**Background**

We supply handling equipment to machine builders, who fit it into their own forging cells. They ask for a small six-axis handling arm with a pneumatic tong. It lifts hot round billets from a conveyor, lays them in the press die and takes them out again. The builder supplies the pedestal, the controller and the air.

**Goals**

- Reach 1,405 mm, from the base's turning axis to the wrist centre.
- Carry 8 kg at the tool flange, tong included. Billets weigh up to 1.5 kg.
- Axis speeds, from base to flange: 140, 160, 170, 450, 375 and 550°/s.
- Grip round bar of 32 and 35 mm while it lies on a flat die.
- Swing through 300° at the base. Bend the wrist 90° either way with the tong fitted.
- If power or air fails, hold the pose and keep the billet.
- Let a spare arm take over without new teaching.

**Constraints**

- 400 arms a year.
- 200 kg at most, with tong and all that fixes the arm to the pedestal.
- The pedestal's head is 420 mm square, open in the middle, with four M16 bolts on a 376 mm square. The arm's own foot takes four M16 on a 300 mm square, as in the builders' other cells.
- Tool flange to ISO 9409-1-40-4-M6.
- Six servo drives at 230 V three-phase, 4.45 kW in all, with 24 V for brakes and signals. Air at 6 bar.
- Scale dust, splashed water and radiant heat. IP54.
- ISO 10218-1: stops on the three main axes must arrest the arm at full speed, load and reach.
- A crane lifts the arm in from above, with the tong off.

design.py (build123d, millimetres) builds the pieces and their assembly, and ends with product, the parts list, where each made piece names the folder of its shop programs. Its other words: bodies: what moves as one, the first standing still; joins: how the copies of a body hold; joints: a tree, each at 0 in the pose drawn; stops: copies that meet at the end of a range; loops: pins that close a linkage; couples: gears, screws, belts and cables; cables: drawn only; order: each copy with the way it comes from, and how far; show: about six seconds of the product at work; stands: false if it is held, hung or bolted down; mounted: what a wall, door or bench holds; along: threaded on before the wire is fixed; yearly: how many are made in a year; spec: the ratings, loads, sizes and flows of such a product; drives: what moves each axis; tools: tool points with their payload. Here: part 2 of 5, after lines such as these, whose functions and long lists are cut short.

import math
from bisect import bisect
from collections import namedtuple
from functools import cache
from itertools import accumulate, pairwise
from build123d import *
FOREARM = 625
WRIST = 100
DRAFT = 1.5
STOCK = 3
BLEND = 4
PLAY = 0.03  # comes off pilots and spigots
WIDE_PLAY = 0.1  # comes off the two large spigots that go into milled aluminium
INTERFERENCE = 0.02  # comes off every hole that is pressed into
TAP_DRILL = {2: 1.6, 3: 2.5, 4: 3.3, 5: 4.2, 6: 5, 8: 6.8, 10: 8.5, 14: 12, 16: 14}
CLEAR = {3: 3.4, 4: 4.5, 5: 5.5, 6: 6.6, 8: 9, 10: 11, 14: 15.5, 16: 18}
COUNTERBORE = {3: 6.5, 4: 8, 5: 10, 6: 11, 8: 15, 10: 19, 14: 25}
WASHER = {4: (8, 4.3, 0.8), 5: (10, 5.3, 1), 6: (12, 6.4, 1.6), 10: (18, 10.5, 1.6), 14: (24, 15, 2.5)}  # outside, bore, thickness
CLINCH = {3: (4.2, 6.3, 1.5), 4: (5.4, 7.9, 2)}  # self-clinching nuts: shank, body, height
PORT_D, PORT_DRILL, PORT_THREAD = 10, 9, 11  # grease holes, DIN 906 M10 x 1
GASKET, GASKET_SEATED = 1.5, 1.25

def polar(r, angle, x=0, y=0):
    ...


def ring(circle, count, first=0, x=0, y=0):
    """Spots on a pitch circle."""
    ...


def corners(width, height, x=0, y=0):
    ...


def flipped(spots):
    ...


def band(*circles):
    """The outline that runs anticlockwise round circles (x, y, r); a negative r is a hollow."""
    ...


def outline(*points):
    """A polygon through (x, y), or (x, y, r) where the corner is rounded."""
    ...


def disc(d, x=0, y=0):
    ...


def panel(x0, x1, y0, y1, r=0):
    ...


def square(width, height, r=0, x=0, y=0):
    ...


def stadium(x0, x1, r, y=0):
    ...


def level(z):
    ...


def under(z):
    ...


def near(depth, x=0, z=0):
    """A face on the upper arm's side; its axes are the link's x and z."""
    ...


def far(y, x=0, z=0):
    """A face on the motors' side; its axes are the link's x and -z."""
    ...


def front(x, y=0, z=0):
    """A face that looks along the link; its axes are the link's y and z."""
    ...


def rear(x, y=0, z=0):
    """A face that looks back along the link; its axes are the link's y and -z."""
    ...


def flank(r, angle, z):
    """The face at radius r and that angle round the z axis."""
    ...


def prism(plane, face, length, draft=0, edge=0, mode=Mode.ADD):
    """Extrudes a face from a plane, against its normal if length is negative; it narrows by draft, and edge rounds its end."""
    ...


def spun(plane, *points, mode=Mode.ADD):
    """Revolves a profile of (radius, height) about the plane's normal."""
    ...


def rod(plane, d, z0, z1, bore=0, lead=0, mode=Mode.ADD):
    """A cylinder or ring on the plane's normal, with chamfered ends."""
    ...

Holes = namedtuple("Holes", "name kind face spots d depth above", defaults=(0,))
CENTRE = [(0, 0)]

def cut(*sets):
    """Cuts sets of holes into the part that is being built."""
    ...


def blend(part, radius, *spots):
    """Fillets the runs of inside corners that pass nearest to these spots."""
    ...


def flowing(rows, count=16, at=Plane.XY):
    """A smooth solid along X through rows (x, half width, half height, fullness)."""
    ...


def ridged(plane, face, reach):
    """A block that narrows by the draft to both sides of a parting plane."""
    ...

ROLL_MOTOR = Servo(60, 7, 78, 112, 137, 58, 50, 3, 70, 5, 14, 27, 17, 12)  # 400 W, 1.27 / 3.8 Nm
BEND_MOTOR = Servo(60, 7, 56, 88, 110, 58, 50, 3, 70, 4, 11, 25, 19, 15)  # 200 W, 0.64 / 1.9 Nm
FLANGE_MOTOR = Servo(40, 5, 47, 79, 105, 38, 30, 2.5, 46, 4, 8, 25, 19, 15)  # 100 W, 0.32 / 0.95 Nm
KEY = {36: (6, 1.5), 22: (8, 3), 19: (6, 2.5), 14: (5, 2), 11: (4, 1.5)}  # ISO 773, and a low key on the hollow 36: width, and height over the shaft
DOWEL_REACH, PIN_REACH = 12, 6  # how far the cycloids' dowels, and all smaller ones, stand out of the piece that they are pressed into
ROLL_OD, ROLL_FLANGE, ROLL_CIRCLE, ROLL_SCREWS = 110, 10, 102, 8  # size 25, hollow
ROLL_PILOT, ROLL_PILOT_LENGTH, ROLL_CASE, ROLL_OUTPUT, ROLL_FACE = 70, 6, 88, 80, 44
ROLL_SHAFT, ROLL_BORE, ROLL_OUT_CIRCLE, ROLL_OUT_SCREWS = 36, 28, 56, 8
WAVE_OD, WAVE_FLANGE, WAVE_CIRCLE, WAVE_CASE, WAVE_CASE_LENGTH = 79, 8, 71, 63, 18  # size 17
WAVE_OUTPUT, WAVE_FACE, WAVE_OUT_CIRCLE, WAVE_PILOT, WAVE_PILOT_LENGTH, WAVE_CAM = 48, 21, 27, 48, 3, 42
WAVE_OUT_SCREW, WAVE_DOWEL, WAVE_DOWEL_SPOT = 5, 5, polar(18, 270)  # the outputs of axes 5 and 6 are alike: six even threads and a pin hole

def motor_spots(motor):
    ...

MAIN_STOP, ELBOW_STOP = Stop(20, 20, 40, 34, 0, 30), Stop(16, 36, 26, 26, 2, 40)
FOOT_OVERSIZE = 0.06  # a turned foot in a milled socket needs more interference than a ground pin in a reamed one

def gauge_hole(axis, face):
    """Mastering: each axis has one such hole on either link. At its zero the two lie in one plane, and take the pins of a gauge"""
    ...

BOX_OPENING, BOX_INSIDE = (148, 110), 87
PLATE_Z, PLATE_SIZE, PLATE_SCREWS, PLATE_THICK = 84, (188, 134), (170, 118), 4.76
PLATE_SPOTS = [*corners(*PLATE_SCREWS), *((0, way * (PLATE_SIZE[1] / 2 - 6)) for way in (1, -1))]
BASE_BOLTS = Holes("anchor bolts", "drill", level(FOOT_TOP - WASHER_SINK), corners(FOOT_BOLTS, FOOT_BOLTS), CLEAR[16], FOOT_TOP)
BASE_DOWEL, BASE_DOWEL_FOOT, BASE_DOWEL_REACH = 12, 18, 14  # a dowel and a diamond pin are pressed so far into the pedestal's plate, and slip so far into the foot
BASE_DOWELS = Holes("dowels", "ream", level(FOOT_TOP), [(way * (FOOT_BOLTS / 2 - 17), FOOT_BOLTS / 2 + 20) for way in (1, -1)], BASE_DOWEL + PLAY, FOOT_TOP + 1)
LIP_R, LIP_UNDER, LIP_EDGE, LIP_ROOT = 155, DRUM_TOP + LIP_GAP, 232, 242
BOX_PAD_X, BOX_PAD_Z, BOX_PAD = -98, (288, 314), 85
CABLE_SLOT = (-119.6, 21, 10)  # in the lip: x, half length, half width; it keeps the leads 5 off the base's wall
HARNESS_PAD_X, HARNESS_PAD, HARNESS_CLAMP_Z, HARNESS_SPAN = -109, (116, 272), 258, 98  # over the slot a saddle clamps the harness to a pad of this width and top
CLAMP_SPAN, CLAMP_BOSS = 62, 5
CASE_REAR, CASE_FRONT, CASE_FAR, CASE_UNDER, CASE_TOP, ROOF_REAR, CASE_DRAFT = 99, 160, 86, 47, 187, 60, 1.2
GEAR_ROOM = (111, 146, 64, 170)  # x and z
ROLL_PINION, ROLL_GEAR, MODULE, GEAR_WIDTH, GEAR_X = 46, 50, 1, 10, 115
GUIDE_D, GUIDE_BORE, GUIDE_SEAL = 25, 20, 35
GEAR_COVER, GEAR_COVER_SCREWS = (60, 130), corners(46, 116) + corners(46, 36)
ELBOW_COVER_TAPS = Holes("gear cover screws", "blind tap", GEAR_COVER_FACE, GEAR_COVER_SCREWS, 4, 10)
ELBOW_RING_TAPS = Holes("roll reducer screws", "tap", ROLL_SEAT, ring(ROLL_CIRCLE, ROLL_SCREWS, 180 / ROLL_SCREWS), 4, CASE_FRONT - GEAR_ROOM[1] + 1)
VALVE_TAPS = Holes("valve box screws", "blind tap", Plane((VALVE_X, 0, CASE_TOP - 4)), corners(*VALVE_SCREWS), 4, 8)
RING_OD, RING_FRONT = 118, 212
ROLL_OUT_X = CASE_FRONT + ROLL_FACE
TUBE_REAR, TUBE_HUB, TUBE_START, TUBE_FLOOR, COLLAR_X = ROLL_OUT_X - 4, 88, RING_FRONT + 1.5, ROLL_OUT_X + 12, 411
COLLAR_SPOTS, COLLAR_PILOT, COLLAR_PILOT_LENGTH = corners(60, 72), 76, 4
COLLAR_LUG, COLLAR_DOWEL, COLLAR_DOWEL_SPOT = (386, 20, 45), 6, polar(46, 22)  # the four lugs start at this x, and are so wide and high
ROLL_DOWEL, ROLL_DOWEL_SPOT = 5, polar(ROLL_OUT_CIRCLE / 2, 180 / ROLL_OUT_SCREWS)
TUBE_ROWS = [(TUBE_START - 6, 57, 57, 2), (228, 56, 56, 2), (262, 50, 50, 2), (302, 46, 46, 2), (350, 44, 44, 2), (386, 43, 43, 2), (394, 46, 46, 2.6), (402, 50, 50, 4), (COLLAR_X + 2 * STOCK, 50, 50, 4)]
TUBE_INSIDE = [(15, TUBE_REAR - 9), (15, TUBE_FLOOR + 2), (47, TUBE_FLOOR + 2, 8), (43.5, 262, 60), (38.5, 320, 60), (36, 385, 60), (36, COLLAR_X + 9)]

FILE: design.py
TUBE_BOSS = (226, 73, 18, 16)  # x, top, length, width
GUIDE_FLANGE, GUIDE_FLANGE_THICK = 38, 4
TUBE_SCREWS = Holes("output screws", "drill", rear(ROLL_OUT_X), ring(ROLL_OUT_CIRCLE, ROLL_OUT_SCREWS), CLEAR[5], TUBE_FLOOR + 3 - ROLL_OUT_X)
TUBE_REAR_CUTS = [Holes("output pilot", "seat", rear(TUBE_REAR), CENTRE, ROLL_OUTPUT, ROLL_OUT_X - TUBE_REAR),
                  Holes("guide tube flange", "seat", rear(ROLL_OUT_X), CENTRE, GUIDE_FLANGE, GUIDE_FLANGE_THICK), TUBE_SCREWS,
                  Holes("output dowel", "blind ream", rear(ROLL_OUT_X), flipped([ROLL_DOWEL_SPOT]), ROLL_DOWEL - INTERFERENCE, PIN_REACH)]
TUBE_FRONT_CUTS = [Holes("fork pilot", "seat", front(COLLAR_X), CENTRE, COLLAR_PILOT, COLLAR_PILOT_LENGTH + 1),
                   Holes("fork screws", "blind tap", front(COLLAR_X), COLLAR_SPOTS, 6, 14),
                   Holes("fork dowel", "blind ream", front(COLLAR_X), [COLLAR_DOWEL_SPOT], COLLAR_DOWEL - INTERFERENCE, PIN_REACH)]
TUBE_SINKS = Holes("output screw seats", "sink", front(TUBE_FLOOR + 2), ring(ROLL_OUT_CIRCLE - 7, ROLL_OUT_SCREWS), 20, 2)
TUBE_GAUGE = gauge_hole(4, Plane((TUBE_BOSS[0], 0, TUBE_BOSS[1])))


@cache
def forearm_tube_body():
    with BuildPart() as tube:
        add(flowing(TUBE_ROWS, 26))
        add(ridged(Plane.XY, panel(TUBE_START - 4, COLLAR_X + 4, -90, 90), 90), mode=Mode.INTERSECT)
        rod(front(0), TUBE_HUB + 2 * STOCK, TUBE_REAR - 2 * STOCK, TUBE_START + 2)
        prism(level(50), square(*TUBE_BOSS[2:], 7, TUBE_BOSS[0]), TUBE_BOSS[1] - 50, 5, 4)
        blend(tube, BLEND, (TUBE_BOSS[0], 0, TUBE_BOSS[1]))
        start, wide, high = COLLAR_LUG
        for y, z in COLLAR_SPOTS:
            prism(Plane.XY, panel(start, COLLAR_X + 3, y - wide / 2, y + wide / 2, 8), math.copysign(high, z), DRAFT, 6)
        add(ridged(Plane.XY, panel(TUBE_REAR - 4, COLLAR_X + 9, -90, 90), 90), mode=Mode.INTERSECT)
    return tube.part


@cache
def forearm_tube_room():
    with BuildPart() as room:
        spun(front(0), (0, TUBE_INSIDE[0][1]), *TUBE_INSIDE, (0, TUBE_INSIDE[-1][1]))
    return room.part


def make_forearm_tube():
    with BuildPart() as tube:
        add(forearm_tube_body())
        add(forearm_tube_room(), mode=Mode.SUBTRACT)
        split(bisect_by=front(TUBE_REAR))
        split(bisect_by=front(COLLAR_X), keep=Keep.BOTTOM)
        rod(front(0), 160, TUBE_REAR - 1, TUBE_START, TUBE_HUB, mode=Mode.SUBTRACT)
        cut(*TUBE_REAR_CUTS, *TUBE_FRONT_CUTS, TUBE_SINKS, TUBE_GAUGE)
    return tube.part


# ---------------------------------------------------------------- wrist fork and its covers
BELT_PITCH, PULLEY_TEETH, BELT_TEETH, BELT_WIDTH = 5, 25, 85, 9  # HTD 425-5M-9
MOTOR_5_X = FOREARM - (BELT_TEETH - PULLEY_TEETH) * BELT_PITCH / 2
FORK_R, FORK_SIDE, FORK_GAP, FORK_ROOT = 53, 69, 50, 531
FORK_POCKET_R, SEAT_5 = 42, 59
FORK_NECK = [(COLLAR_X - COLLAR_PILOT_LENGTH - 2 * STOCK, 50, 50, 4), (419, 50, 50, 4), (425, 47, 47, 4), (433, 47, 47, 4), (450, 52, 50, 4), (470, 54, 49, 4)]  # collar, waist and shoulder
FORK_WINDOW = panel(MOTOR_5_X - 32.5, MOTOR_5_X + 35, -31, 31, 7)
BEARING_5 = (60, 78, 10)  # 61812; its outer ring floats, as the reducer's bearing places the wrist
BALL_CIRCLE = (BEARING_5[0] + BEARING_5[1]) / 2
FAR_FLOOR, ROOT_WALL, ROOT_SINK = FORK_GAP + BEARING_5[2], 15, 3
NECK_SEAT, ZERO_5 = (62, 12), -14  # of the grommet that grips the wrist's leads, and x of the gauge holes from axis 5
COVER_HEIGHT, COVER_TOP_R, COVER_LIP, COVER_GRIP, COVER_WALL, COVER_SCREW_R = 21, 37, 6, 4.5, 4, 47.5
COVER_SPOTS = [*((x, way * COVER_SCREW_R) for x in (MOTOR_5_X, (MOTOR_5_X + FOREARM) / 2, FOREARM) for way in (1, -1)), (MOTOR_5_X - COVER_SCREW_R, 0), (FOREARM + COVER_SCREW_R, 0)]
WAVE_SPOTS, WAVE_OUT_SPOTS = ring(WAVE_CIRCLE, 6), ring(WAVE_OUT_CIRCLE, 6)
MOTOR_PLATE_SPOTS = corners(32, 71, MOTOR_5_X + 18)
FORK_COVER_TAPS = [Holes("cover screws", "blind tap", face, COVER_SPOTS, 4, 9) for face in (near(FORK_SIDE), far(FORK_SIDE))]
FORK_WAVE_TAPS = Holes("bend reducer screws", "tap", near(SEAT_5, FOREARM), WAVE_SPOTS, 4, SEAT_5 - FORK_GAP + 1)
FORK_PLATE_TAPS = Holes("motor plate screws", "blind tap", near(SEAT_5), MOTOR_PLATE_SPOTS, 4, 9)
FORK_NEAR = [Holes("bend reducer pilot", "seat", near(SEAT_5, FOREARM), CENTRE, WAVE_CASE, SEAT_5 - FORK_GAP + 1), FORK_WAVE_TAPS, FORK_PLATE_TAPS, FORK_COVER_TAPS[0]]
FORK_FAR = [Holes("bearing seat", "seat", far(FAR_FLOOR, FOREARM), CENTRE, BEARING_5[1] + PLAY, BEARING_5[2] + 1), FORK_COVER_TAPS[1],
            Holes("lead clip screw", "blind tap", far(FAR_FLOOR, FORK_ROOT - 7, -16), CENTRE, 4, 10)]
FORK_REAR = [Holes("collar screws", "drill", rear(COLLAR_X), COLLAR_SPOTS, CLEAR[6], 42),
             Holes("collar dowel", "blind ream", rear(COLLAR_X), flipped([COLLAR_DOWEL_SPOT]), COLLAR_DOWEL + PLAY, PIN_REACH + 1),
             Holes("grommet seat", "seat", rear(COLLAR_X - COLLAR_PILOT_LENGTH), CENTRE, *NECK_SEAT)]
FORK_FRONT = [Holes("collar screw seats", "sink", front(FORK_ROOT), COLLAR_SPOTS, WASHER[6][0] + 1, ROOT_SINK),
              Holes("collar screws", "drill", front(FORK_ROOT - ROOT_SINK), COLLAR_SPOTS, CLEAR[6], ROOT_WALL)]
FORK_GAUGE = gauge_hole(5, Plane((FOREARM + ZERO_5, FORK_GAP + 7, FORK_R)))


@cache
def fork_body():
    with BuildPart() as fork:
        prism(near(-FORK_SIDE - 2 * STOCK), stadium(MOTOR_5_X, FOREARM, FORK_R), 2 * FORK_SIDE + 4 * STOCK)
        add(flowing(FORK_NECK, 20))
        add(ridged(Plane.XY, panel(COLLAR_X - COLLAR_PILOT_LENGTH - 4, 700, -FORK_SIDE - 4, FORK_SIDE + 4), 60), mode=Mode.INTERSECT)
        slope = 60 * math.tan(math.radians(DRAFT))
        for way in (1, -1):
            prism(level(way * 60), panel(FORK_ROOT - slope, 720, -FORK_GAP - slope, FORK_GAP + slope, 12), -way * 60, DRAFT, mode=Mode.SUBTRACT)
    return fork.part


@cache
def fork_room():
    """One core makes the motor's room, the ways to the tube and for its screws, and the pocket and window in each side."""
    with BuildPart() as room:
        prism(near(-44), band((MOTOR_5_X - 8, 0, 38), *((FORK_ROOT - ROOT_WALL - 10, z, 10) for z in (-34, 34))), 88, 0, BLEND)
        for y, z in COLLAR_SPOTS:
            rod(front(0, y, z), 12, COLLAR_X + 38, FORK_ROOT - ROOT_WALL - 10)
        rod(front(0), 58, COLLAR_X - 15, MOTOR_5_X - 20)
        prism(near(30), panel(MOTOR_5_X - 30, MOTOR_5_X + 32, -28, 28, 14), FORK_SIDE - 30)
        prism(far(30), band((MOTOR_5_X, 0, 39), (MOTOR_5_X + 26, -27, 10), (MOTOR_5_X + 26, 27, 10)), FORK_SIDE - 30)
        for way in (1, -1):
            prism(near(way * (FORK_SIDE + 2 * STOCK)), stadium(MOTOR_5_X, FOREARM, FORK_POCKET_R - 2), way * (SEAT_5 - FORK_SIDE - STOCK), 3, 3)
    return room.part


def make_wrist_fork():
    with BuildPart() as fork:
        add(fork_body())
        add(fork_room(), mode=Mode.SUBTRACT)
        for face in (near(FORK_SIDE), far(FORK_SIDE), rear(COLLAR_X - COLLAR_PILOT_LENGTH)):
            split(bisect_by=face, keep=Keep.BOTTOM)
        rod(front(0), 160, COLLAR_X - 10, COLLAR_X, COLLAR_PILOT - WIDE_PLAY, mode=Mode.SUBTRACT)
        for floor in (near(SEAT_5), far(FAR_FLOOR)):
            prism(floor, stadium(MOTOR_5_X, FOREARM, FORK_POCKET_R), 12, mode=Mode.SUBTRACT)
        prism(near(SEAT_5), FORK_WINDOW, -18, mode=Mode.SUBTRACT)
        cut(*FORK_NEAR, *FORK_FAR, *FORK_REAR, *FORK_FRONT, FORK_GAUGE)
    return fork.part


COVER_MOUTH = stadium(MOTOR_5_X, FOREARM, FORK_POCKET_R + 2)
COVER_HOLES = [Holes("screws", "drill", under(0), COVER_SPOTS, CLEAR[4], COVER_LIP + 1),
               Holes("screw heads", "sink", level(COVER_HEIGHT), COVER_SPOTS, COUNTERBORE[4], COVER_HEIGHT - COVER_GRIP)]


@cache
def wrist_cover_body():
    slope = math.degrees(math.atan2(FORK_R - COVER_TOP_R - 2, COVER_HEIGHT - COVER_LIP))
    with BuildPart() as cover:
        prism(level(-STOCK), stadium(MOTOR_5_X, FOREARM, FORK_R), COVER_LIP + STOCK, 3)
        top = cover.faces().sort_by(Axis.Z)[-1]
        prism(Plane.XY, top, COVER_HEIGHT - COVER_LIP, slope, BLEND)
    return cover.part


def wrist_cover_room():
    return prism(level(-STOCK), COVER_MOUTH, COVER_HEIGHT - COVER_WALL + STOCK, 28, 5, mode=Mode.PRIVATE)


def make_wrist_cover():
    with BuildPart() as cover:
        add(wrist_cover_body())
        add(wrist_cover_room(), mode=Mode.SUBTRACT)
        split(bisect_by=Plane.XY)
        cut(*COVER_HOLES)
    return cover.part


# ---------------------------------------------------------------- wrist body and its cap; x from axis 5 toward the flange
WRIST_REAR, WRIST_FRONT, WRIST_FLAT, WRIST_R, CAP_HEIGHT = -36, 52, 40, 48, 37
WRIST_HIGH = 56
WRIST_ROWS = [(WRIST_REAR - 2 * STOCK, WRIST_HIGH, 46, 2.8), (0, WRIST_HIGH, 48, 2.8), (28, 55, 48, 2.4), (WRIST_FRONT + 2 * STOCK, WRIST_R, WRIST_R, 2)]  # half height first
CAP_ROWS = [(-STOCK, WRIST_HIGH, 46, 2.8), (20, 54.5, 44, 2.8), (25, 53, 42, 2.9), (CAP_HEIGHT, 44, 33, 3.4)]  # upright sides, and a chamfer to the flat top
WRIST_ROOM, WRIST_THROAT = (50, 96), 60
TRUNNION_PILOT, TRUNNION_CIRCLE, TRUNNION_FLANGE, TRUNNION_BORE = 38, 47, 64, 28
SEAT_6 = WRIST - 15 - WAVE_FACE
MOTOR_6_X, FLANGE_STEP = 39, WRIST_FRONT - 6
CAP_SPOTS = corners(68, 44)
WRIST_OUT_SCREWS = Holes("output screws", "drill", near(SEAT_5 - WAVE_FACE), WAVE_OUT_SPOTS, CLEAR[WAVE_OUT_SCREW], SEAT_5 - WAVE_FACE - WRIST_ROOM[0] / 2 + 1)
WRIST_DOWEL = Holes("output dowel", "ream", WRIST_OUT_SCREWS.face, flipped([WAVE_DOWEL_SPOT]), WAVE_DOWEL - INTERFERENCE, WRIST_OUT_SCREWS.depth)
WRIST_NEAR = [Holes("flat", "face", near(WRIST_FLAT), CENTRE, 66, 0, 10), Holes("output pilot", "seat", near(WRIST_FLAT), CENTRE, WAVE_OUTPUT, WRIST_FLAT + WAVE_FACE - SEAT_5), WRIST_OUT_SCREWS, WRIST_DOWEL,
              Holes("datum for the trunnion's pilot", "ream", WRIST_OUT_SCREWS.face, CENTRE, 8, WRIST_OUT_SCREWS.depth)]
WRIST_TRUNNION_TAPS = Holes("trunnion screws", "blind tap", far(WRIST_FLAT), ring(TRUNNION_CIRCLE, 4, 45), 4, 9)
WRIST_FAR = [Holes("flat", "face", far(WRIST_FLAT), CENTRE, 66, 0, 10), Holes("trunnion pilot", "seat", far(WRIST_FLAT), CENTRE, TRUNNION_PILOT, WRIST_FLAT - WRIST_ROOM[0] / 2 + 1), WRIST_TRUNNION_TAPS]
WRIST_SINKS = Holes("output screw heads", "sink", far(-WRIST_ROOM[0] / 2), WAVE_OUT_SPOTS, WASHER[WAVE_OUT_SCREW][0] + 0.5, 3)
WRIST_NOSE_TAPS = Holes("nose screws", "blind tap", front(FLANGE_STEP), WAVE_SPOTS, 4, 11)
WRIST_NOSE = [Holes("motor flange pilot", "seat", front(WRIST_FRONT), CENTRE, WAVE_OD, WRIST_FRONT - FLANGE_STEP), WRIST_NOSE_TAPS]
WRIST_CAP_TAPS = Holes("cap screws", "blind tap", rear(WRIST_REAR), CAP_SPOTS, 4, 9)
WRIST_GAUGE = gauge_hole(5, Plane((ZERO_5, 0, WRIST_HIGH)))


@cache
def wrist_body_body():
    with BuildPart() as wrist:
        add(flowing(WRIST_ROWS, 10, Plane.XZ))
        add(ridged(Plane.XZ, panel(WRIST_REAR - 4, WRIST_FRONT + 4, -90, 90), 60), mode=Mode.INTERSECT)
    return wrist.part


@cache
def wrist_body_room():
    with BuildPart() as room:
        prism(front(WRIST_REAR - 9), square(*WRIST_ROOM, 14), 31 + 9 - WRIST_REAR, 0, 3)
        rod(front(0), WRIST_THROAT, 24, WRIST_FRONT + 9)
    return room.part


def make_wrist_body():
    with BuildPart() as wrist:
        add(wrist_body_body())
        add(wrist_body_room(), mode=Mode.SUBTRACT)
        split(bisect_by=front(WRIST_REAR))
        split(bisect_by=front(WRIST_FRONT), keep=Keep.BOTTOM)
        cut(*WRIST_NEAR, *WRIST_FAR, WRIST_SINKS, *WRIST_NOSE, WRIST_CAP_TAPS, WRIST_GAUGE)
    return wrist.part


CAP_GRIP, CAP_WALL, CAP_MOUTH = 10, 4, square(WRIST_ROOM[0] + 10, WRIST_ROOM[1] + 2, 16)  # the cap clears motor 6 by 3 and its plugs by 5
CAP_HOLES = [Holes("screws", "drill", under(0), CAP_SPOTS, CLEAR[4], CAP_GRIP + 1), Holes("screw heads", "sink", level(CAP_HEIGHT), CAP_SPOTS, COUNTERBORE[4], CAP_HEIGHT - CAP_GRIP)]


@cache
def wrist_cap_body():
    return flowing(CAP_ROWS, 10, Plane(origin=(0, 0, 0), x_dir=(0, 0, 1), z_dir=(1, 0, 0)))


def wrist_cap_room():
    return prism(level(-STOCK), CAP_MOUTH, CAP_HEIGHT - CAP_WALL + STOCK, 8, 5, mode=Mode.PRIVATE)


def make_wrist_cap():
    with BuildPart() as cap:
        add(wrist_cap_body())
        add(wrist_cap_room(), mode=Mode.SUBTRACT)
        split(bisect_by=Plane.XY)
        cut(*CAP_HOLES)
    return cap.part


# ---------------------------------------------------------------- turned pieces
# Outside and bore, each as (radius, height) from the lower end up.
Turned = namedtuple("Turned", "outer inner")


def turned(profile):
    spun(Plane.XY, *profile.outer, *reversed(profile.inner or [(0, profile.outer[0][1]), (0, profile.outer[-1][1])]))


def through(d, z0, z1, lead=0.5):
    return [(d / 2 + lead, z0), (d / 2, z0 + lead), (d / 2, z1 - lead), (d / 2 + lead, z1)]


def cross(r, z):
    """The face for a radial hole on +x."""
    return Plane((r, 0, z), (0, 1, 0), (1, 0, 0))


RING_LENGTH, RING_GRIP, RING_BORE = RING_FRONT - CASE_FRONT, 20, ROLL_CASE + 1
FOREARM_RING = Turned([(RING_OD / 2 + 0.5, 0.5), (RING_OD / 2 + 1.3, 1.3), (RING_OD / 2 + 1.3, 14), (RING_OD / 2 - 1, RING_LENGTH - 1), (RING_OD / 2 - 2, RING_LENGTH)],
                      [(ROLL_OD / 2 + 0.9, 0.5), (ROLL_OD / 2 + 0.1, 1.3), (ROLL_OD / 2 + 0.1, ROLL_FLANGE), *through(RING_BORE, ROLL_FLANGE, RING_LENGTH)])
RING_HOLES = [Holes("screws", "drill", level(RING_GRIP), ELBOW_RING_TAPS.spots, CLEAR[4], RING_GRIP - ROLL_FLANGE + 1),
              Holes("screw heads", "sink", level(RING_LENGTH), ELBOW_RING_TAPS.spots, COUNTERBORE[4], RING_LENGTH - RING_GRIP)]
RING_GAUGE = gauge_hole(4, flank(RING_OD / 2, 90, RING_LENGTH - 12))


def make_forearm_ring():
    with BuildPart() as collar:
        turned(FOREARM_RING)
        cut(*RING_HOLES, RING_GAUGE)
    return collar.part


GUIDE_LENGTH = ROLL_OUT_X - CASE_REAR + 4
GUIDE_TUBE = Turned([(GUIDE_D / 2 - 0.8, -GUIDE_LENGTH), (GUIDE_D / 2, 2 - GUIDE_LENGTH), (GUIDE_D / 2, 0), (GUIDE_FLANGE / 2 + INTERFERENCE, 0), (GUIDE_FLANGE / 2 + INTERFERENCE, GUIDE_FLANGE_THICK - 0.5), (GUIDE_FLANGE / 2 - 0.5, GUIDE_FLANGE_THICK)],
                    through(GUIDE_BORE, -GUIDE_LENGTH, GUIDE_FLANGE_THICK, 0.8))


def make_guide_tube():
    with BuildPart() as tube:
        turned(GUIDE_TUBE)
    return tube.part


BACKLASH, GEAR_HUB, KEY_PLAY = 0.06, 10, 0.3


def gear_blank(teeth, hub, bore):
    tip = MODULE * (teeth / 2 + 1)
    return Turned([(tip - 0.3, 0), (tip, 0.3), (tip, GEAR_WIDTH - 0.3), (tip - 0.3, GEAR_WIDTH), (hub / 2, GEAR_WIDTH), (hub / 2, GEAR_WIDTH + GEAR_HUB - 0.5), (hub / 2 - 0.5, GEAR_WIDTH + GEAR_HUB)], through(bore, 0, GEAR_WIDTH + GEAR_HUB))


def gear_teeth(teeth):
    """Involute teeth of 20 degrees, the first on +x."""
    pitch, pressure = MODULE * teeth / 2, math.radians(20)
    root, tip, base = pitch - 1.25 * MODULE, pitch + MODULE + 0.1, pitch * math.cos(pressure)

    def half(r):
        lean = math.acos(min(base / r, 1))
        return math.degrees((math.pi * MODULE / 2 - BACKLASH) / (2 * pitch) + math.tan(pressure) - pressure - math.tan(lean) + lean)

    edges = []
    for k in range(teeth):
        a = 360 * k / teeth
        up, down = ([polar(r, a + way * half(r)) for r in (root, pitch, tip)] for way in (-1, 1))
        edges += [Edge.make_three_point_arc(*up), Edge.make_line(up[-1], down[-1]), Edge.make_three_point_arc(*reversed(down)), Edge.make_line(down[0], polar(root, a + 360 / teeth - half(root)))]
    return Face(Wire(edges))


PINION_HUB, ROLL_GEAR_HUB = 30, 46
PINION_BLANK, GEAR_BLANK = gear_blank(ROLL_PINION, PINION_HUB, ROLL_MOTOR.shaft), gear_blank(ROLL_GEAR, ROLL_GEAR_HUB, ROLL_SHAFT)
PINION_SET = Holes("set screw", "tap", cross(PINION_HUB / 2, GEAR_WIDTH + GEAR_HUB / 2), CENTRE, 4, (PINION_HUB - ROLL_MOTOR.shaft) / 2)
GEAR_SET = Holes("set screw", "tap", flank(ROLL_GEAR_HUB / 2, 90, GEAR_WIDTH + GEAR_HUB / 2), CENTRE, 4, (ROLL_GEAR_HUB - ROLL_SHAFT) / 2 + 1)


def keyway(shaft):
    width, high = KEY[shaft]
    return panel(0, shaft / 2 + high + KEY_PLAY, -width / 2, width / 2)


def make_roll_pinion():
    with BuildPart() as pinion:
        turned(PINION_BLANK)
        prism(Plane.XY, gear_teeth(ROLL_PINION), GEAR_WIDTH + GEAR_HUB, mode=Mode.INTERSECT)
        prism(Plane.XY, keyway(ROLL_MOTOR.shaft), GEAR_WIDTH + GEAR_HUB, mode=Mode.SUBTRACT)
        cut(PINION_SET)
    return pinion.part


def make_roll_gear():
    with BuildPart() as gear:
        turned(GEAR_BLANK)
        prism(Plane.XY, gear_teeth(ROLL_GEAR), GEAR_WIDTH + GEAR_HUB, mode=Mode.INTERSECT)
        prism(Plane.XY, keyway(ROLL_SHAFT), GEAR_WIDTH + GEAR_HUB, mode=Mode.SUBTRACT)
        cut(GEAR_SET)
    return gear.part


# HTD 5M, one flange each, on opposite sides of the belt
PULLEY_R = round(PULLEY_TEETH * BELT_PITCH / (2 * math.pi) - 0.57, 2)
PULLEY_FLANGE, PULLEY_RIM, PULLEY_WIDTH, PULLEY_DEPTH, GROOVE, GROOVE_DEPTH = 44, 1.5, 12.5, 71, 3.175, 2.2
PULLEY = Turned([(PULLEY_FLANGE / 2, 0), (PULLEY_FLANGE / 2, PULLEY_RIM - 0.3), (PULLEY_FLANGE / 2 - 0.3, PULLEY_RIM), (PULLEY_R, PULLEY_RIM), (PULLEY_R, PULLEY_WIDTH - 0.3), (PULLEY_R - 0.3, PULLEY_WIDTH)], through(BEND_MOTOR.shaft, 0, PULLEY_WIDTH))

PULLEY_SET = Holes("set screw", "tap", cross(PULLEY_R - GROOVE_DEPTH + 1, PULLEY_WIDTH / 2), CENTRE, 3, PULLEY_R - GROOVE_DEPTH + 2 - BEND_MOTOR.shaft / 2)
GROOVE_CENTRE = PULLEY_R - GROOVE_DEPTH + GROOVE / 2


def make_pulley():
    with BuildPart() as pulley:
        turned(PULLEY)
        groove = prism(level(PULLEY_RIM), stadium(GROOVE_CENTRE, PULLEY_FLANGE, GROOVE / 2), PULLEY_WIDTH, mode=Mode.PRIVATE)
        with PolarLocations(0, PULLEY_TEETH):
            add(groove, mode=Mode.SUBTRACT)
        prism(Plane.XY, keyway(BEND_MOTOR.shaft), PULLEY_WIDTH, mode=Mode.SUBTRACT)
        cut(PULLEY_SET)
    return pulley.part


# The trunnion takes its bearing on the bench, and comes out with it: its screws lie inside the bearing's bore.
TRUNNION_GRIP, TRUNNION_SPIGOT, TRUNNION_SHOULDER = 9, 6, FORK_GAP - WRIST_FLAT
CIRCLIP_GROOVE, CIRCLIP_WIDTH, CIRCLIP_Z = 57, 2.15, TRUNNION_SHOULDER + BEARING_5[2]  # DIN 471 60
JOURNAL_R, SPIGOT_R, TRUNNION_END = BEARING_5[0] / 2 + 0.005, (TRUNNION_PILOT - PLAY) / 2, CIRCLIP_Z + 5
TRUNNION = Turned([(SPIGOT_R - 0.6, -TRUNNION_SPIGOT), (SPIGOT_R, 0.6 - TRUNNION_SPIGOT), (SPIGOT_R, 0), (TRUNNION_FLANGE / 2, 0), (TRUNNION_FLANGE / 2, TRUNNION_SHOULDER),
                   (JOURNAL_R, TRUNNION_SHOULDER), (JOURNAL_R, TRUNNION_END - 0.6), (JOURNAL_R - 0.6, TRUNNION_END)],
                  [*through(TRUNNION_BORE, -TRUNNION_SPIGOT, 0, 2)[:2], (TRUNNION_BORE / 2, TRUNNION_GRIP + 4), (TRUNNION_BORE / 2 + 4, TRUNNION_END)])
TRUNNION_HOLES = [Holes("screw heads", "sink", level(TRUNNION_END), WRIST_TRUNNION_TAPS.spots, 7.5, TRUNNION_END - TRUNNION_GRIP),
                  Holes("screws", "drill", level(TRUNNION_GRIP), WRIST_TRUNNION_TAPS.spots, CLEAR[4], TRUNNION_GRIP + 0.2)]


def make_trunnion():
    with BuildPart() as trunnion:
        turned(TRUNNION)
        rod(Plane.XY, TRUNNION_FLANGE, CIRCLIP_Z, CIRCLIP_Z + CIRCLIP_WIDTH, CIRCLIP_GROOVE, mode=Mode.SUBTRACT)
        cut(*TRUNNION_HOLES)
    return trunnion.part


# Heights of the next four are distances from axis 5.
WAVE_BACK, FLANGE_R, NOSE_END, NOSE_GRIP = SEAT_6 - WAVE_FLANGE, (WAVE_OD - WIDE_PLAY) / 2, 85, 78
MOTOR_FLANGE = Turned([(28.5, MOTOR_6_X), (29, MOTOR_6_X + 0.5), (29, FLANGE_STEP), (FLANGE_R - 0.5, FLANGE_STEP), (FLANGE_R, FLANGE_STEP + 0.5), (FLANGE_R, WAVE_BACK - 0.5), (FLANGE_R - 0.5, WAVE_BACK)],
                      [*through(FLANGE_MOTOR.pilot, MOTOR_6_X, WAVE_BACK)[:2], (FLANGE_MOTOR.pilot / 2, WAVE_BACK - WAVE_PILOT_LENGTH - 0.5), (WAVE_PILOT / 2, WAVE_BACK - WAVE_PILOT_LENGTH - 0.5), *through(WAVE_PILOT, 0, WAVE_BACK)[2:]])
MOTOR_FLANGE_TAPS = Holes("motor screws", "blind tap", under(MOTOR_6_X), motor_spots(FLANGE_MOTOR), FLANGE_MOTOR.screw, 8.5)
MOTOR_FLANGE_HOLES = [MOTOR_FLANGE_TAPS, Holes("nose screws", "drill", level(WAVE_BACK), WAVE_SPOTS, CLEAR[4], WAVE_BACK - FLANGE_STEP + 0.2)]
KEY_HOLE = Holes("way for the hub screw's key", "drill", near(FLANGE_R, 0, WAVE_BACK - WAVE_PILOT_LENGTH - 3), CENTRE, TAP_DRILL[4], FLANGE_R - FLANGE_MOTOR.pilot / 2 + 0.5)
KEY_PLUG = Holes("its plug", "blind tap", KEY_HOLE.face, CENTRE, 4, 8)  # with this and an O-ring on each face, the flange shuts the grease room of axis 6


def make_motor_flange():
    with BuildPart() as flange:
        turned(MOTOR_FLANGE)
        cut(*MOTOR_FLANGE_HOLES, KEY_PLUG, KEY_HOLE)
    return flange.part


NOSE_RING = Turned([(WRIST_R - 0.5, WRIST_FRONT + 0.5), (WRIST_R, WRIST_FRONT + 1), (WRIST_R, 62), (44.5, NOSE_END - 4), (42, NOSE_END)],
                   [(WAVE_OD / 2 + 0.7, WRIST_FRONT + 0.5), (WAVE_OD / 2 + 0.1, WRIST_FRONT + 1.1), (WAVE_OD / 2 + 0.1, SEAT_6), (WAVE_CASE / 2 + 0.2, SEAT_6), (WAVE_CASE / 2 + 0.2, NOSE_GRIP), (40, NOSE_GRIP), (40, NOSE_END)])
NOSE_HOLES = Holes("screws", "drill", level(NOSE_GRIP), WAVE_SPOTS, CLEAR[4], NOSE_GRIP - SEAT_6 + 0.2)
NOSE_GAUGE = gauge_hole(6, flank(WRIST_R, 90, 58))


def make_nose_ring():
    with BuildPart() as nose:
        turned(NOSE_RING)
        cut(NOSE_HOLES, NOSE_GAUGE)
    return nose.part


# ISO 9409-1-40-4-M6: 50 h8 outside, 25 H7 recess, four M6 and a 6 H7 pin hole on a 40 circle
ISO_OUTSIDE, ISO_RECESS, ISO_CIRCLE, ISO_DEPTH, ISO_PIN = 50, 25, 40, 6, 6
ISO_SPOTS, ISO_PIN_SPOT = ring(ISO_CIRCLE, 4, 45), [(0, ISO_CIRCLE / 2)]
# A hub takes the reducer's six screws, whose heads lie under the flange's recess. The flange is screwed to the hub's rim, and one dowel clocks all three
FLANGE_OD, FLANGE_SEAT, HUB_SKIRT, HUB_GRIP, LOW_HEAD, HUB_GAP = 66, SEAT_6 + WAVE_FACE, 2, 2.5, 3.5, 0.3
HUB_REAR, HUB_RIM, FLANGE_FLOOR, FLANGE_RIM = FLANGE_SEAT - HUB_SKIRT, FLANGE_SEAT + 3.5, FLANGE_SEAT + 6.5, WRIST - ISO_DEPTH
HUB_FACE, HUB_SPIGOT_R, FLANGE_SCREWS = FLANGE_FLOOR - HUB_GAP, (WAVE_OUTPUT - PLAY) / 2, 8
FLANGE_SPOTS = ring(57, FLANGE_SCREWS, 180 / FLANGE_SCREWS)
OUTPUT_HUB = Turned([(FLANGE_OD / 2 - 0.5, HUB_REAR), (FLANGE_OD / 2, HUB_REAR + 0.5), (FLANGE_OD / 2, HUB_RIM - 0.5), (FLANGE_OD / 2 - 0.5, HUB_RIM), (HUB_SPIGOT_R, HUB_RIM), (HUB_SPIGOT_R, HUB_FACE - 0.4), (HUB_SPIGOT_R - 0.4, HUB_FACE)],
                    [*through(WAVE_OUTPUT, HUB_REAR, 0)[:2], (WAVE_OUTPUT / 2, FLANGE_SEAT), (5, FLANGE_SEAT), (5, HUB_FACE)])
HUB_HOLES = [Holes("output screw heads", "sink", level(HUB_FACE), WAVE_OUT_SPOTS, 9.5, HUB_FACE - FLANGE_SEAT - HUB_GRIP),
             Holes("output screws", "drill", level(FLANGE_SEAT + HUB_GRIP), WAVE_OUT_SPOTS, CLEAR[WAVE_OUT_SCREW], HUB_GRIP + 0.2),
             Holes("output dowel", "ream", level(HUB_FACE), [WAVE_DOWEL_SPOT], WAVE_DOWEL - INTERFERENCE, HUB_FACE - FLANGE_SEAT + 0.2),
             Holes("flange screws", "tap", level(HUB_RIM), FLANGE_SPOTS, 3, HUB_RIM - HUB_REAR + 0.2)]
TOOL_FLANGE = Turned([(FLANGE_OD / 2 - 0.5, HUB_RIM), (FLANGE_OD / 2, HUB_RIM + 0.5), (FLANGE_OD / 2, FLANGE_RIM - 0.5), (FLANGE_OD / 2 - 0.5, FLANGE_RIM), ((ISO_OUTSIDE - PLAY) / 2, FLANGE_RIM), ((ISO_OUTSIDE - PLAY) / 2, WRIST - 0.6), (ISO_OUTSIDE / 2 - 0.6, WRIST)],
                     [*through(WAVE_OUTPUT, HUB_RIM, 0, 0.4)[:2], (WAVE_OUTPUT / 2, FLANGE_FLOOR), (ISO_RECESS / 2, FLANGE_FLOOR), *through(ISO_RECESS, 0, WRIST)[2:]])
FLANGE_HOLES = [Holes("screw heads", "sink", level(FLANGE_RIM), FLANGE_SPOTS, 6, 3), Holes("screws", "drill", level(FLANGE_RIM - 3), FLANGE_SPOTS, CLEAR[3], FLANGE_RIM - 3 - HUB_RIM + 0.2),
                Holes("tool screws", "tap", level(WRIST), ISO_SPOTS, 6, WRIST - FLANGE_FLOOR + 0.2), Holes("pin hole", "ream", level(WRIST), ISO_PIN_SPOT, ISO_PIN, WRIST - FLANGE_FLOOR + 0.2)]
FLANGE_DOWEL_HOLE = Holes("output dowel", "blind ream", under(FLANGE_FLOOR), flipped([WAVE_DOWEL_SPOT]), WAVE_DOWEL + PLAY, 4)
FLANGE_GAUGE = gauge_hole(6, flank(FLANGE_OD / 2, 0, (HUB_RIM + FLANGE_RIM) / 2))


def make_output_hub():
    with BuildPart() as hub:
        turned(OUTPUT_HUB)
        cut(*HUB_HOLES)
    return hub.part


def make_tool_flange():
    with BuildPart() as flange:
        turned(TOOL_FLANGE)
        cut(*FLANGE_HOLES, FLANGE_DOWEL_HOLE, FLANGE_GAUGE)
    return flange.part


def stepped_pin(stop):
    """Its foot lies below z = 0; a cone eases the root, where it bends."""
    foot, pin = (stop.foot + FOOT_OVERSIZE) / 2, stop.pin / 2
    return Turned([(foot - 1, -stop.socket), (foot, 1 - stop.socket), (foot, -0.5), (foot - 0.5, 0), (pin + stop.root, 0), (pin, stop.root), (pin, stop.height - 1.5), (pin - 1.5, stop.height)], [])


def make_elbow_stop_pin():
    with BuildPart() as pin:
        turned(stepped_pin(ELBOW_STOP))
    return pin.part


# ---------------------------------------------------------------- sheet pieces
# A flap rises from the base at that turn about z, with its outer face at reach from the middle. Its bend runs from s0
# to s1, and face is its shape beyond the bend, as (along the bend, height over the base's underside).
Flap = namedtuple("Flap", "turn reach s0 s1 face")
Folded = namedtuple("Folded", "thick radius base flaps")
CORNER_GAP = 0.8


def flap_plane(flap):
    (x, y), (u, v) = polar(flap.reach, flap.turn), polar(1, flap.turn)
    return Plane((x, y, 0), (-v, u, 0), (u, v, 0))


def folded(sheet):
    t, out = sheet.thick, sheet.radius + sheet.thick
    prism(Plane.XY, sheet.base, t)
    for flap in sheet.flaps:
        wall = flap_plane(flap)
        root = wall * (Plane.XZ.offset(-out) * panel(flap.s0, flap.s1, -t, 0))
        revolve(root, Axis(wall.from_local_coords((0, out, -out)), wall.x_dir), 90)
        prism(wall, flap.face, -t)


def pierced(face, *holes):
    for d, spots in holes:
        face = face.cut(*(disc(d, *spot) for spot in spots))
    return face.face()


HOOD_X, HOOD_TOP, HOOD_HEIGHT, HOOD_SHEET, HOOD_RADIUS = (-158, -77), 436, 160, 1.9, 3
HOOD_SLOT = (-120, 389, 14)  # x of its end, z, radius
HOOD_SKIRT, HOOD_STEP = -90, 98  # its lower half is cut back round the barrel
GROMMET_WALL = 2
TOP_GROMMETS, FAR_GROMMETS = [(-112, 70, 10), (-100, 26, 6)], [(-100, 372, 10), (-100, 402, 6)]  # x, y or z, and cable: motor 1's leads, and motor 2's
BOARD, BOARD_CORNER, BOARD_HOLES, BOARD_Z, BOARD_THICK, STANDOFF = (130, 70), 3, (120, 60), 384, 2, 8
INLET, OUTLETS = (0, -24), [(45 - 18 * k, 22) for k in range(6)]  # the encoders' trunk, and their six leads
OUTLET_AXES, OUTLET_LEADS, TRUNK = (2, 1, 3, 4, 5, 6), (6, 6, 5, 5, 4, 4), 10  # whose lead each outlet takes, and how thick the cables are
CELL, CELL_PEGS = (-52, -4), 16.95  # the lithium cell's holder
HOOD_FRAME = under(HOOD_TOP).shift_origin((sum(HOOD_X) / 2, 0, HOOD_TOP))


def keyhole(x, y, cable):
    """A grommet's hole with a slot to the edge, so that the box comes off its cables."""
    return disc(cable + 2 * GROMMET_WALL, x, y) + panel(x, x + 100, y - cable / 2 - 0.5, y + cable / 2 + 0.5)


def hood_sheet():
    mid, half, wide, out = sum(HOOD_X) / 2, (HOOD_X[1] - HOOD_X[0]) / 2, BOX_PAD + HOOD_SHEET, HOOD_RADIUS + HOOD_SHEET
    x, z, r = HOOD_SLOT
    side = outline((out - half + 2, out), (half, out), (half, HOOD_STEP, 3), (HOOD_SKIRT - mid, HOOD_STEP, 3), (HOOD_SKIRT - mid, HOOD_HEIGHT, 3), (-half, HOOD_HEIGHT, 3), (-half, out + 1), (out - half + 2, out + 1))
    side = pierced(side, (CLEAR[5], [(BOX_PAD_X - mid, HOOD_TOP - z) for z in BOX_PAD_Z]))
    near_side = (side - stadium(x - mid, 2 * half, r, HOOD_TOP - z)).face().mirror(Plane.YZ)
    far_side = (side - [keyhole(x - mid, HOOD_TOP - z, d) for x, z, d in FAR_GROMMETS]).face()
    inner, neck = BOX_PAD - CORNER_GAP, wide - out - 2
    back = outline((-neck, out), (neck, out), (neck, out + 1), (inner, out + 1), (inner, HOOD_HEIGHT), (-inner, HOOD_HEIGHT), (-inner, out + 1), (-neck, out + 1))
    top = (panel(out - half, half, out - wide, wide - out) - [keyhole(x - mid, -y, d) for x, y, d in TOP_GROMMETS]).face()
    return Folded(HOOD_SHEET, HOOD_RADIUS, top, [Flap(180, half, -neck, neck, pierced(back, (4.2, corners(*BOARD_HOLES, 0, HOOD_TOP - BOARD_Z)))),
                                                 Flap(270, wide, out - half + 2, half, far_side), Flap(90, wide, -half, half - out - 2, near_side)])


def make_rear_box():
    with BuildPart() as box:
        folded(hood_sheet())
    return box.part


def make_battery_board():
    with BuildPart() as board:
        prism(Plane.XY, pierced(square(*BOARD, BOARD_CORNER), (3.2, corners(*BOARD_HOLES) + ring(CELL_PEGS, 2, 90, *CELL))), BOARD_THICK)
    return board.part


# A cover shuts the board in against the box's back wall. The finished leads are plugged in through two windows, which pass their plugs of 16 x 5 and 28 x 9;
# a slit grommet is then laid round the leads and buttoned into each window. Heights run from the wall's inside
BOARD_ROOM, BOARD_RIM, BOARD_POST, TUB_WALL, FOAM, FOAM_SEATED = (134, 74), (146, 86), 22, 2, 3, 2
TUB_FLOOR = STANDOFF + BOARD_THICK + BOARD_POST - HOOD_SHEET
BOARD_GASKET = (square(*BOARD_RIM, 10), square(*BOARD_ROOM, 4), [])
LEAD_WINDOW, TRUNK_WINDOW, WINDOW_SPOTS = (108, 18, 4), (36, 20, 4), [(0, OUTLETS[0][1]), INLET]  # width, height, corner
WINDOW_FLANGE, WINDOW_LIP, WINDOW_SQUEEZE, WINDOW_BARB = 3, 2, 0.3, (10, 1, 3)  # the last: length, overhang and height of a barb


def make_board_cover():
    outside, opening, _ = BOARD_GASKET
    top = level(TUB_FLOOR + TUB_WALL)
    with BuildPart() as cover:
        prism(level(FOAM_SEATED), outside, 3)
        prism(level(FOAM_SEATED), square(*(size + 2 * TUB_WALL for size in BOARD_ROOM), 4 + TUB_WALL), TUB_FLOOR + TUB_WALL - FOAM_SEATED, 0, 1.5)
        prism(Plane.XY, opening, TUB_FLOOR, mode=Mode.SUBTRACT)
        for window, spot in zip((LEAD_WINDOW, TRUNK_WINDOW), WINDOW_SPOTS):
            prism(top, square(*window, *spot), -TUB_WALL, mode=Mode.SUBTRACT)
        cut(Holes("screws", "drill", top, corners(*BOARD_HOLES), CLEAR[3], TUB_WALL + 1))
    return cover.part


def window_grommet(window, leads, barbs):
    """From its outer face: the lip, the neck that fills the window, and the barbs that hold behind it."""
    (wide, high, r), (length, over, rise) = window, WINDOW_BARB
    behind, edge = WINDOW_FLANGE + TUB_WALL, high / 2
    with BuildPart() as grommet:
        for more, thick in ((WINDOW_LIP, WINDOW_FLANGE), (WINDOW_SQUEEZE, behind)):
            prism(Plane.XY, square(wide + 2 * more, high + 2 * more, r + more), thick)
        prism(level(behind), square(*window), rise, 15)
        for x in barbs:
            prism(front(x - length / 2, 0, behind), outline((edge + over, 0), (edge - 0.5, rise), (0.5 - edge, rise), (-edge - over, 0)), length)
        add_lead_holes(leads, behind + rise, behind + rise)
    return grommet.part


def make_lead_grommet():
    return window_grommet(LEAD_WINDOW, [(x, 0, d) for (x, _), d in zip(OUTLETS, OUTLET_LEADS)], [way * LEAD_WINDOW[0] / 3 for way in (1, -1)])


def make_trunk_grommet():
    return window_grommet(TRUNK_WINDOW, [(0, 0, TRUNK)], [0])


def make_board_gasket():
    with BuildPart() as seal:
        prism(Plane.XY, BOARD_GASKET[0] - BOARD_GASKET[1], FOAM)
    return seal.part


LID, LID_SHEET, LID_RADIUS, TRAY_FLANGE, LID_SCREW_Z = (110, 88, 66), 1.52, 2, 22, 13
LID_SCREWS = [(-26, LID_SCREW_Z), (26, LID_SCREW_Z)]
LID_TRIM = [(15, 56), (46, 37)]  # x and z of the two small screws in the lid's near side
# Tubes and supply cord enter by a wall of the tray, so that the lid lifts off them
ENTRY_WALL, ENTRY_NOTCH, ENTRY_Z, ENTRY_CORD, ENTRY_TUBES = 38, (44, 32), 19, -30, (-10, 4, 18, 32)
AIR_TUBE, GLAND_HOLE, REAR_CORD_Z = 6, 12.2, 23
VALVE, VALVE_HOLES = (80, 26, 40), [(-20, 0), (20, 0)]


def lid_sheet():
    (a, b, high), out = (LID[0] / 2, LID[1] / 2, LID[2]), LID_RADIUS + LID_SHEET

    def wall(neck, half):
        return outline((-neck, out), (neck, out), (neck, out + 1), (half, out + 1), (half, high), (-half, high), (-half, out + 1), (-neck, out + 1))

    end = pierced(wall(b - out - 2, b - LID_SHEET - CORNER_GAP), (CLEAR[4], [(s, high - z) for s, z in LID_SCREWS]))
    ends = [Flap(0, a, out + 2 - b, b - out - 2, end), Flap(180, a, out + 2 - b, b - out - 2, pierced(end, (GLAND_HOLE, [(0, high - REAR_CORD_Z)])))]
    side, notch = wall(a - out - 2, a), square(2 * ENTRY_NOTCH[0], 2 * ENTRY_NOTCH[1], 3, 0, high)
    sides = [Flap(90, b, out + 2 - a, a - out - 2, pierced(side, (CLINCH[3][0], [(-x, high - z) for x, z in LID_TRIM]))), Flap(270, b, out + 2 - a, a - out - 2, (side - notch).face())]
    return Folded(LID_SHEET, LID_RADIUS, square(2 * (a - out), 2 * (b - out)), ends + sides)


def tray_sheet():
    a, b, out = LID[0] / 2 - LID_SHEET, LID[1] / 2 - LID_SHEET, LID_RADIUS + LID_SHEET

    def wall(half, high):
        return outline((-half, out), (half, out), (half, high, 3), (-half, high, 3))

    short, long = b - out - 2, a - out - 2
    flange = pierced(wall(short, TRAY_FLANGE), (CLINCH[4][0], LID_SCREWS))
    notched = (flange - square(26, 24, 3, 0, REAR_CORD_Z)).face()  # for the nut of the lid's gland
    entry = pierced(wall(long, ENTRY_WALL), (GLAND_HOLE, [(-ENTRY_CORD, ENTRY_Z)]), (AIR_TUBE + 2 * GROMMET_WALL, [(-x, ENTRY_Z) for x in ENTRY_TUBES]))
    floor = pierced(panel(out - a, a - out, 1 - b, b - out), (CLEAR[4], VALVE_TAPS.spots + VALVE_HOLES))
    return Folded(LID_SHEET, LID_RADIUS, floor, [Flap(0, a, -short, short, flange), Flap(180, a, -short, short, notched), Flap(90, b, -long, long, entry)])


def make_valve_box():
    with BuildPart() as lid:
        folded(lid_sheet())
    return lid.part


def make_valve_tray():
    with BuildPart() as tray:
        folded(tray_sheet())
    return tray.part


Saddle = namedtuple("Saddle", "wide high sheet radius width length span")  # the first two: the outside of its arch
ARM_SADDLE = Saddle(37, 32, 1.52, 2, 18, 79, CLAMP_SPAN)
HARNESS_SADDLE = Saddle(70, 22, 3.04, 3, 20, 112, HARNESS_SPAN)


def saddle(s):
    wide, high, t, r, end = s.wide / 2, s.high, s.sheet, s.radius, s.length / 2
    upper = [(end, t), (wide, t, r), (wide, high, r + t)]
    lower = [(wide - t, high - t, r), (wide - t, 0, r + t), (end, 0)]
    flip = lambda points: [(-p[0], *p[1:]) for p in reversed(points)]
    with BuildPart() as clamp:
        prism(front(-s.width / 2), outline(*upper, *flip(upper), *flip(lower), *lower), s.width)
        cut(Holes("screws", "drill", level(t), ring(s.span, 2, 90), CLEAR[5], t + 1))
    return clamp.part


def make_cable_clamp():
    return saddle(ARM_SADDLE)


def make_harness_clamp():
    return saddle(HARNESS_SADDLE)


# Rubber blocks grip the cables. All are slit with a knife to go round them; the slits aren't drawn
INSERT_SQUEEZE, INSERT_SLEEVE, INSERT_TUBES = 1.2, (0, 10, 12), [(-4, 24, 3), (-10, 22, 3)]  # across, height and radius in the clamp
HARNESS_SQUEEZE, HARNESS_GRIP = 0.6, 12
# The harness's grommet lines the lip's slot and stands out under its edge. Its body is squeezed by a tenth under the saddle, on which its head rests
HARNESS_Z, HARNESS_BODY_Z, HARNESS_HEAD_Z, HARNESS_HEAD = LIP_UNDER - 3, LIP_ROOT + 3, HARNESS_CLAMP_Z + HARNESS_SADDLE.width / 2, 4
HARNESS_LENGTH = HARNESS_HEAD_Z + HARNESS_HEAD - HARNESS_Z
WRIST_HOSE, HOSE_SOCKET = 14, (22, 14)  # outside and length of the socket in which the neck's grommet grips the hose
HARNESS_HOLES = [(0, 23, 10), (0, 11, 10), (0, -1, 10), (-4.5, -11, 7), (4.5, -11, 7), (-4.5, -19, 5), (4.5, -19, 5), (3, -26, 5), (-3.5, -25.5, 4)]  # x, y, cable
WRIST_LEADS = [(-3, -3, 5), (3, 3, 5), (3, -3, 4), (-3, 3, 4)]  # power 5 and 6, encoder 5 and 6, in the fork's neck
HAND_LEADS = [(-3.5, 3, 5), (3.5, 3, 4)]  # power 6 and encoder 6, in the trunnion


def make_clamp_insert():
    half, top = ARM_SADDLE.wide / 2 - ARM_SADDLE.sheet, ARM_SADDLE.high - ARM_SADDLE.sheet + INSERT_SQUEEZE
    with BuildPart() as insert:
        prism(Plane.XY, panel(-half, half, -CLAMP_BOSS, top, ARM_SADDLE.radius + 1), ARM_SADDLE.width)
        prism(Plane.XY, band(INSERT_SLEEVE, *INSERT_TUBES), ARM_SADDLE.width, mode=Mode.SUBTRACT)
    return insert.part


def add_lead_holes(leads, top, length):
    cut(*(Holes("cable", "drill", level(top), [(x, y)], d, length + 1) for x, y, d in leads))


def make_harness_grommet():
    """It hangs from z = 0."""
    half, r, top = CABLE_SLOT[1], CABLE_SLOT[2] + HARNESS_SQUEEZE, HARNESS_Z + HARNESS_LENGTH
    with BuildPart() as grommet:
        prism(Plane.XY, panel(-r - HARNESS_HEAD, r, -half - r, half + r, HARNESS_SADDLE.radius + 1), -HARNESS_HEAD)
        prism(Plane.XY, square(2 * r, 2 * (half + r), HARNESS_SADDLE.radius + 1), HARNESS_BODY_Z - top)
        prism(Plane.XY, band((0, -half, r), (0, half, r)), -HARNESS_LENGTH)
        add_lead_holes(HARNESS_HOLES, 0, HARNESS_LENGTH)
    return grommet.part


def make_neck_grommet():
    with BuildPart() as grommet:
        rod(Plane.XY, NECK_SEAT[0] + 2 * HARNESS_SQUEEZE, 0, HARNESS_GRIP)
        add_lead_holes(WRIST_LEADS, HARNESS_GRIP, HARNESS_GRIP)
        rod(level(HARNESS_GRIP), HOSE_SOCKET[0], 0, HOSE_SOCKET[1], WRIST_HOSE)
    return grommet.part


def make_trunnion_grommet():
    with BuildPart() as grommet:
        rod(Plane.XY, TRUNNION_BORE + 2 * HARNESS_SQUEEZE, 0, HARNESS_GRIP)
        add_lead_holes(HAND_LEADS, HARNESS_GRIP, HARNESS_GRIP)
    return grommet.part


HAN_CUTOUT, HAN_HOLES = (35, 86), (32, 103)  # panel cut-out of a size 16B bulkhead housing
HAN_TAPS = Holes("housing screws", "tap", level(PLATE_THICK), corners(*HAN_HOLES), 4, PLATE_THICK + 0.2)


def connector_plate_blank():
    return pierced(square(*PLATE_SIZE, 3) - square(*HAN_CUTOUT, 3), (CLEAR[4], PLATE_SPOTS))


def make_connector_plate():
    with BuildPart() as plate:
        prism(Plane.XY, connector_plate_blank(), PLATE_THICK)
        cut(HAN_TAPS)
    return plate.part


GEAR_COVER_THICK = 4.76
GEAR_PORTS = Holes("grease inlet and vent", "port", level(GEAR_COVER_THICK), [(-8, way * 44) for way in (1, -1)], PORT_D, PORT_THREAD + 2)
GEAR_CLIP_TAP = Holes("conduit clip screw", "tap", level(GEAR_COVER_THICK), [(-6, -30)], 4, GEAR_COVER_THICK + 0.2)


def gear_cover_blank():
    return pierced(square(*GEAR_COVER, 6), (CLEAR[4], ELBOW_COVER_TAPS.spots))


def make_gear_cover():
    with BuildPart() as cover:
        prism(Plane.XY, gear_cover_blank(), GEAR_COVER_THICK)
        cut(GEAR_PORTS, GEAR_CLIP_TAP)
    return cover.part


MOTOR_PLATE_THICK, TENSION = 4.76, 2  # its slots let the belt be tensioned
MOTOR_PLATE_TAPS = Holes("motor screws", "tap", level(MOTOR_PLATE_THICK), motor_spots(BEND_MOTOR), BEND_MOTOR.screw, MOTOR_PLATE_THICK + 0.2)


def motor_plate_blank():
    r = FORK_POCKET_R - 0.5
    plate = band((TENSION, 0, r), (42, 4 - r, 4), (42, r - 4, 4))
    return pierced(plate.cut(*(stadium(x - MOTOR_5_X - TENSION, x - MOTOR_5_X + TENSION, CLEAR[4] / 2, z) for x, z in MOTOR_PLATE_SPOTS)), (BEND_MOTOR.pilot + 0.4, CENTRE))


def make_motor_plate():
    with BuildPart() as plate:
        prism(Plane.XY, motor_plate_blank(), MOTOR_PLATE_THICK)
        cut(MOTOR_PLATE_TAPS)
    return plate.part


PEDESTAL, PEDESTAL_THICK, PEDESTAL_BOLTS = 420, 19.05, 376  # the pedestal's top plate
PEDESTAL_EDGE = 1  # the chamfer on its open edges
PEDESTAL_OPENING = 130  # to the grease vent and the output screws of axis 1
PEDESTAL_FIXING = Holes("pedestal bolts", "drill", Plane.XY, corners(PEDESTAL_BOLTS, PEDESTAL_BOLTS), CLEAR[16], PEDESTAL_THICK + 0.2)
PEDESTAL_HOLES = [Holes("anchor bolts", "tap", Plane.XY, BASE_BOLTS.spots, 16, PEDESTAL_THICK + 0.2), Holes("dowels", "ream", Plane.XY, BASE_DOWELS.spots, BASE_DOWEL - INTERFERENCE, PEDESTAL_THICK + 0.2)]


def pedestal_plate_blank():
    return pierced(square(PEDESTAL, PEDESTAL, 10), (PEDESTAL_OPENING, CENTRE))


def make_pedestal_plate():
    with BuildPart() as plate:
        prism(Plane.XY, pedestal_plate_blank(), -PEDESTAL_THICK)
        cut(PEDESTAL_FIXING)
        chamfer(plate.edges().filter_by(Plane.XY), PEDESTAL_EDGE)
        cut(*PEDESTAL_HOLES)
    return plate.part


# Gaskets, as outside, opening and screw holes
def gasket(outside, opening, spots):
    with BuildPart() as seal:
        prism(Plane.XY, pierced(outside - opening, (CLEAR[4], spots)), GASKET)
    return seal.part


PLATE_GASKET = (square(*PLATE_SIZE, 3), square(*BOX_OPENING, 12), PLATE_SPOTS)
GEAR_GASKET = (square(*GEAR_COVER, 6), square(GEAR_ROOM[1] - GEAR_ROOM[0], GEAR_ROOM[3] - GEAR_ROOM[2], 8), ELBOW_COVER_TAPS.spots)
COVER_GASKET = (stadium(MOTOR_5_X, FOREARM, FORK_R), stadium(MOTOR_5_X, FOREARM, FORK_POCKET_R), COVER_SPOTS)


def make_plate_gasket():
    return gasket(*PLATE_GASKET)


def make_gear_gasket():
    return gasket(*GEAR_GASKET)


def make_cover_gasket():
    return gasket(*COVER_GASKET)


# ---------------------------------------------------------------- tong; z from the tool flange toward the tips
# At 6 bar the rod pulls with 2,700 N on an arm of 40. The fingers open by 46, and grip with 630 N after friction.
# Their vees face each other on a round billet of 33, and take 30 to 36. It takes 720 N to pull one out, even without friction; 2 kg lifted at 2 g weigh 39 N.
# Neither tip reaches more than 13 beyond the vees at any opening, so that a billet of 30 is seated, and let go, while it lies on a flat die.
DISC_D, UPPER_THICK, LOWER_THICK, DISC_RECESS = 162, 9.53, 7.94, 3
CYLINDER_SIDE, CYLINDER_BORE, CYLINDER_SCREWS, STROKE, ROD_D, ROD_OUT, ROD_THREAD = 98, 80, 77, 15, 25, 10, 16  # compact cylinder with a magnet, CDQ2B80 pattern
CYLINDER_LENGTH, CYLINDER_PORT_X = 53.5 + STROKE, 18
# A shallow nest in each disc places and clocks the cylinder by its outside. Within the nest's play the frame's bushes line up the rod before the screws are tightened
NEST, NEST_DEPTH = square(CYLINDER_SIDE + 0.6, CYLINDER_SIDE + 0.6, 10), 1.5
CYLINDER_Z = UPPER_THICK - DISC_RECESS - NEST_DEPTH
LOWER_Z = CYLINDER_Z + CYLINDER_LENGTH
LOWER_TOP = LOWER_Z - NEST_DEPTH
FRAME_Z = LOWER_TOP + LOWER_THICK
FRAME_THICK, FINGER_THICK, FINGER_SLOT, CROTCH_Z, FRAME_END, TIP_Z = 31.75, 12.7, 13, 143, 203, 319
SLOT_Z, SLOT_SLOPE = 161, 6  # the floor of the fingers' slot: at the rod's axis, and its angle
PIVOT, PIVOT_D, CLEVIS_D, CLEVIS_PIN_D = (40, 192), 10, 22, 8
CLEVIS_PIN_Z = PIVOT[1] - STROKE / 2
GUIDE_BUSH, PIVOT_BUSH, BUSH_Z = (25, CLEVIS_D, 20), (12, PIVOT_D, 12), 101  # ISO 3547: outside, bore, length; two take the clevis's side load
EAR_X, JUNCTION, JUNCTION_SCREWS = -96, (40, 30, 36), [(0, -9), (0, 9)]
FRAME_SPOTS = corners(68, 18, -12)
FINGER_PINS, FINGER_PIN_D, FINGER_SCREW = [(-28, 168), (-28, 196)], 6, [(-28, 182)]  # the pins take the grip's moment, 4,750 N in double shear
FRAME_OUTLINE = outline((-54, FRAME_Z), (31, FRAME_Z), (31, 122, 30), (62, 200, 14), (28, 214, 14), (16, 176, 20), (16, CROTCH_Z, 10), (-16, CROTCH_Z, 10), (-16, FRAME_END, 2), (-39, FRAME_END, 2), (-54, 108, 30))
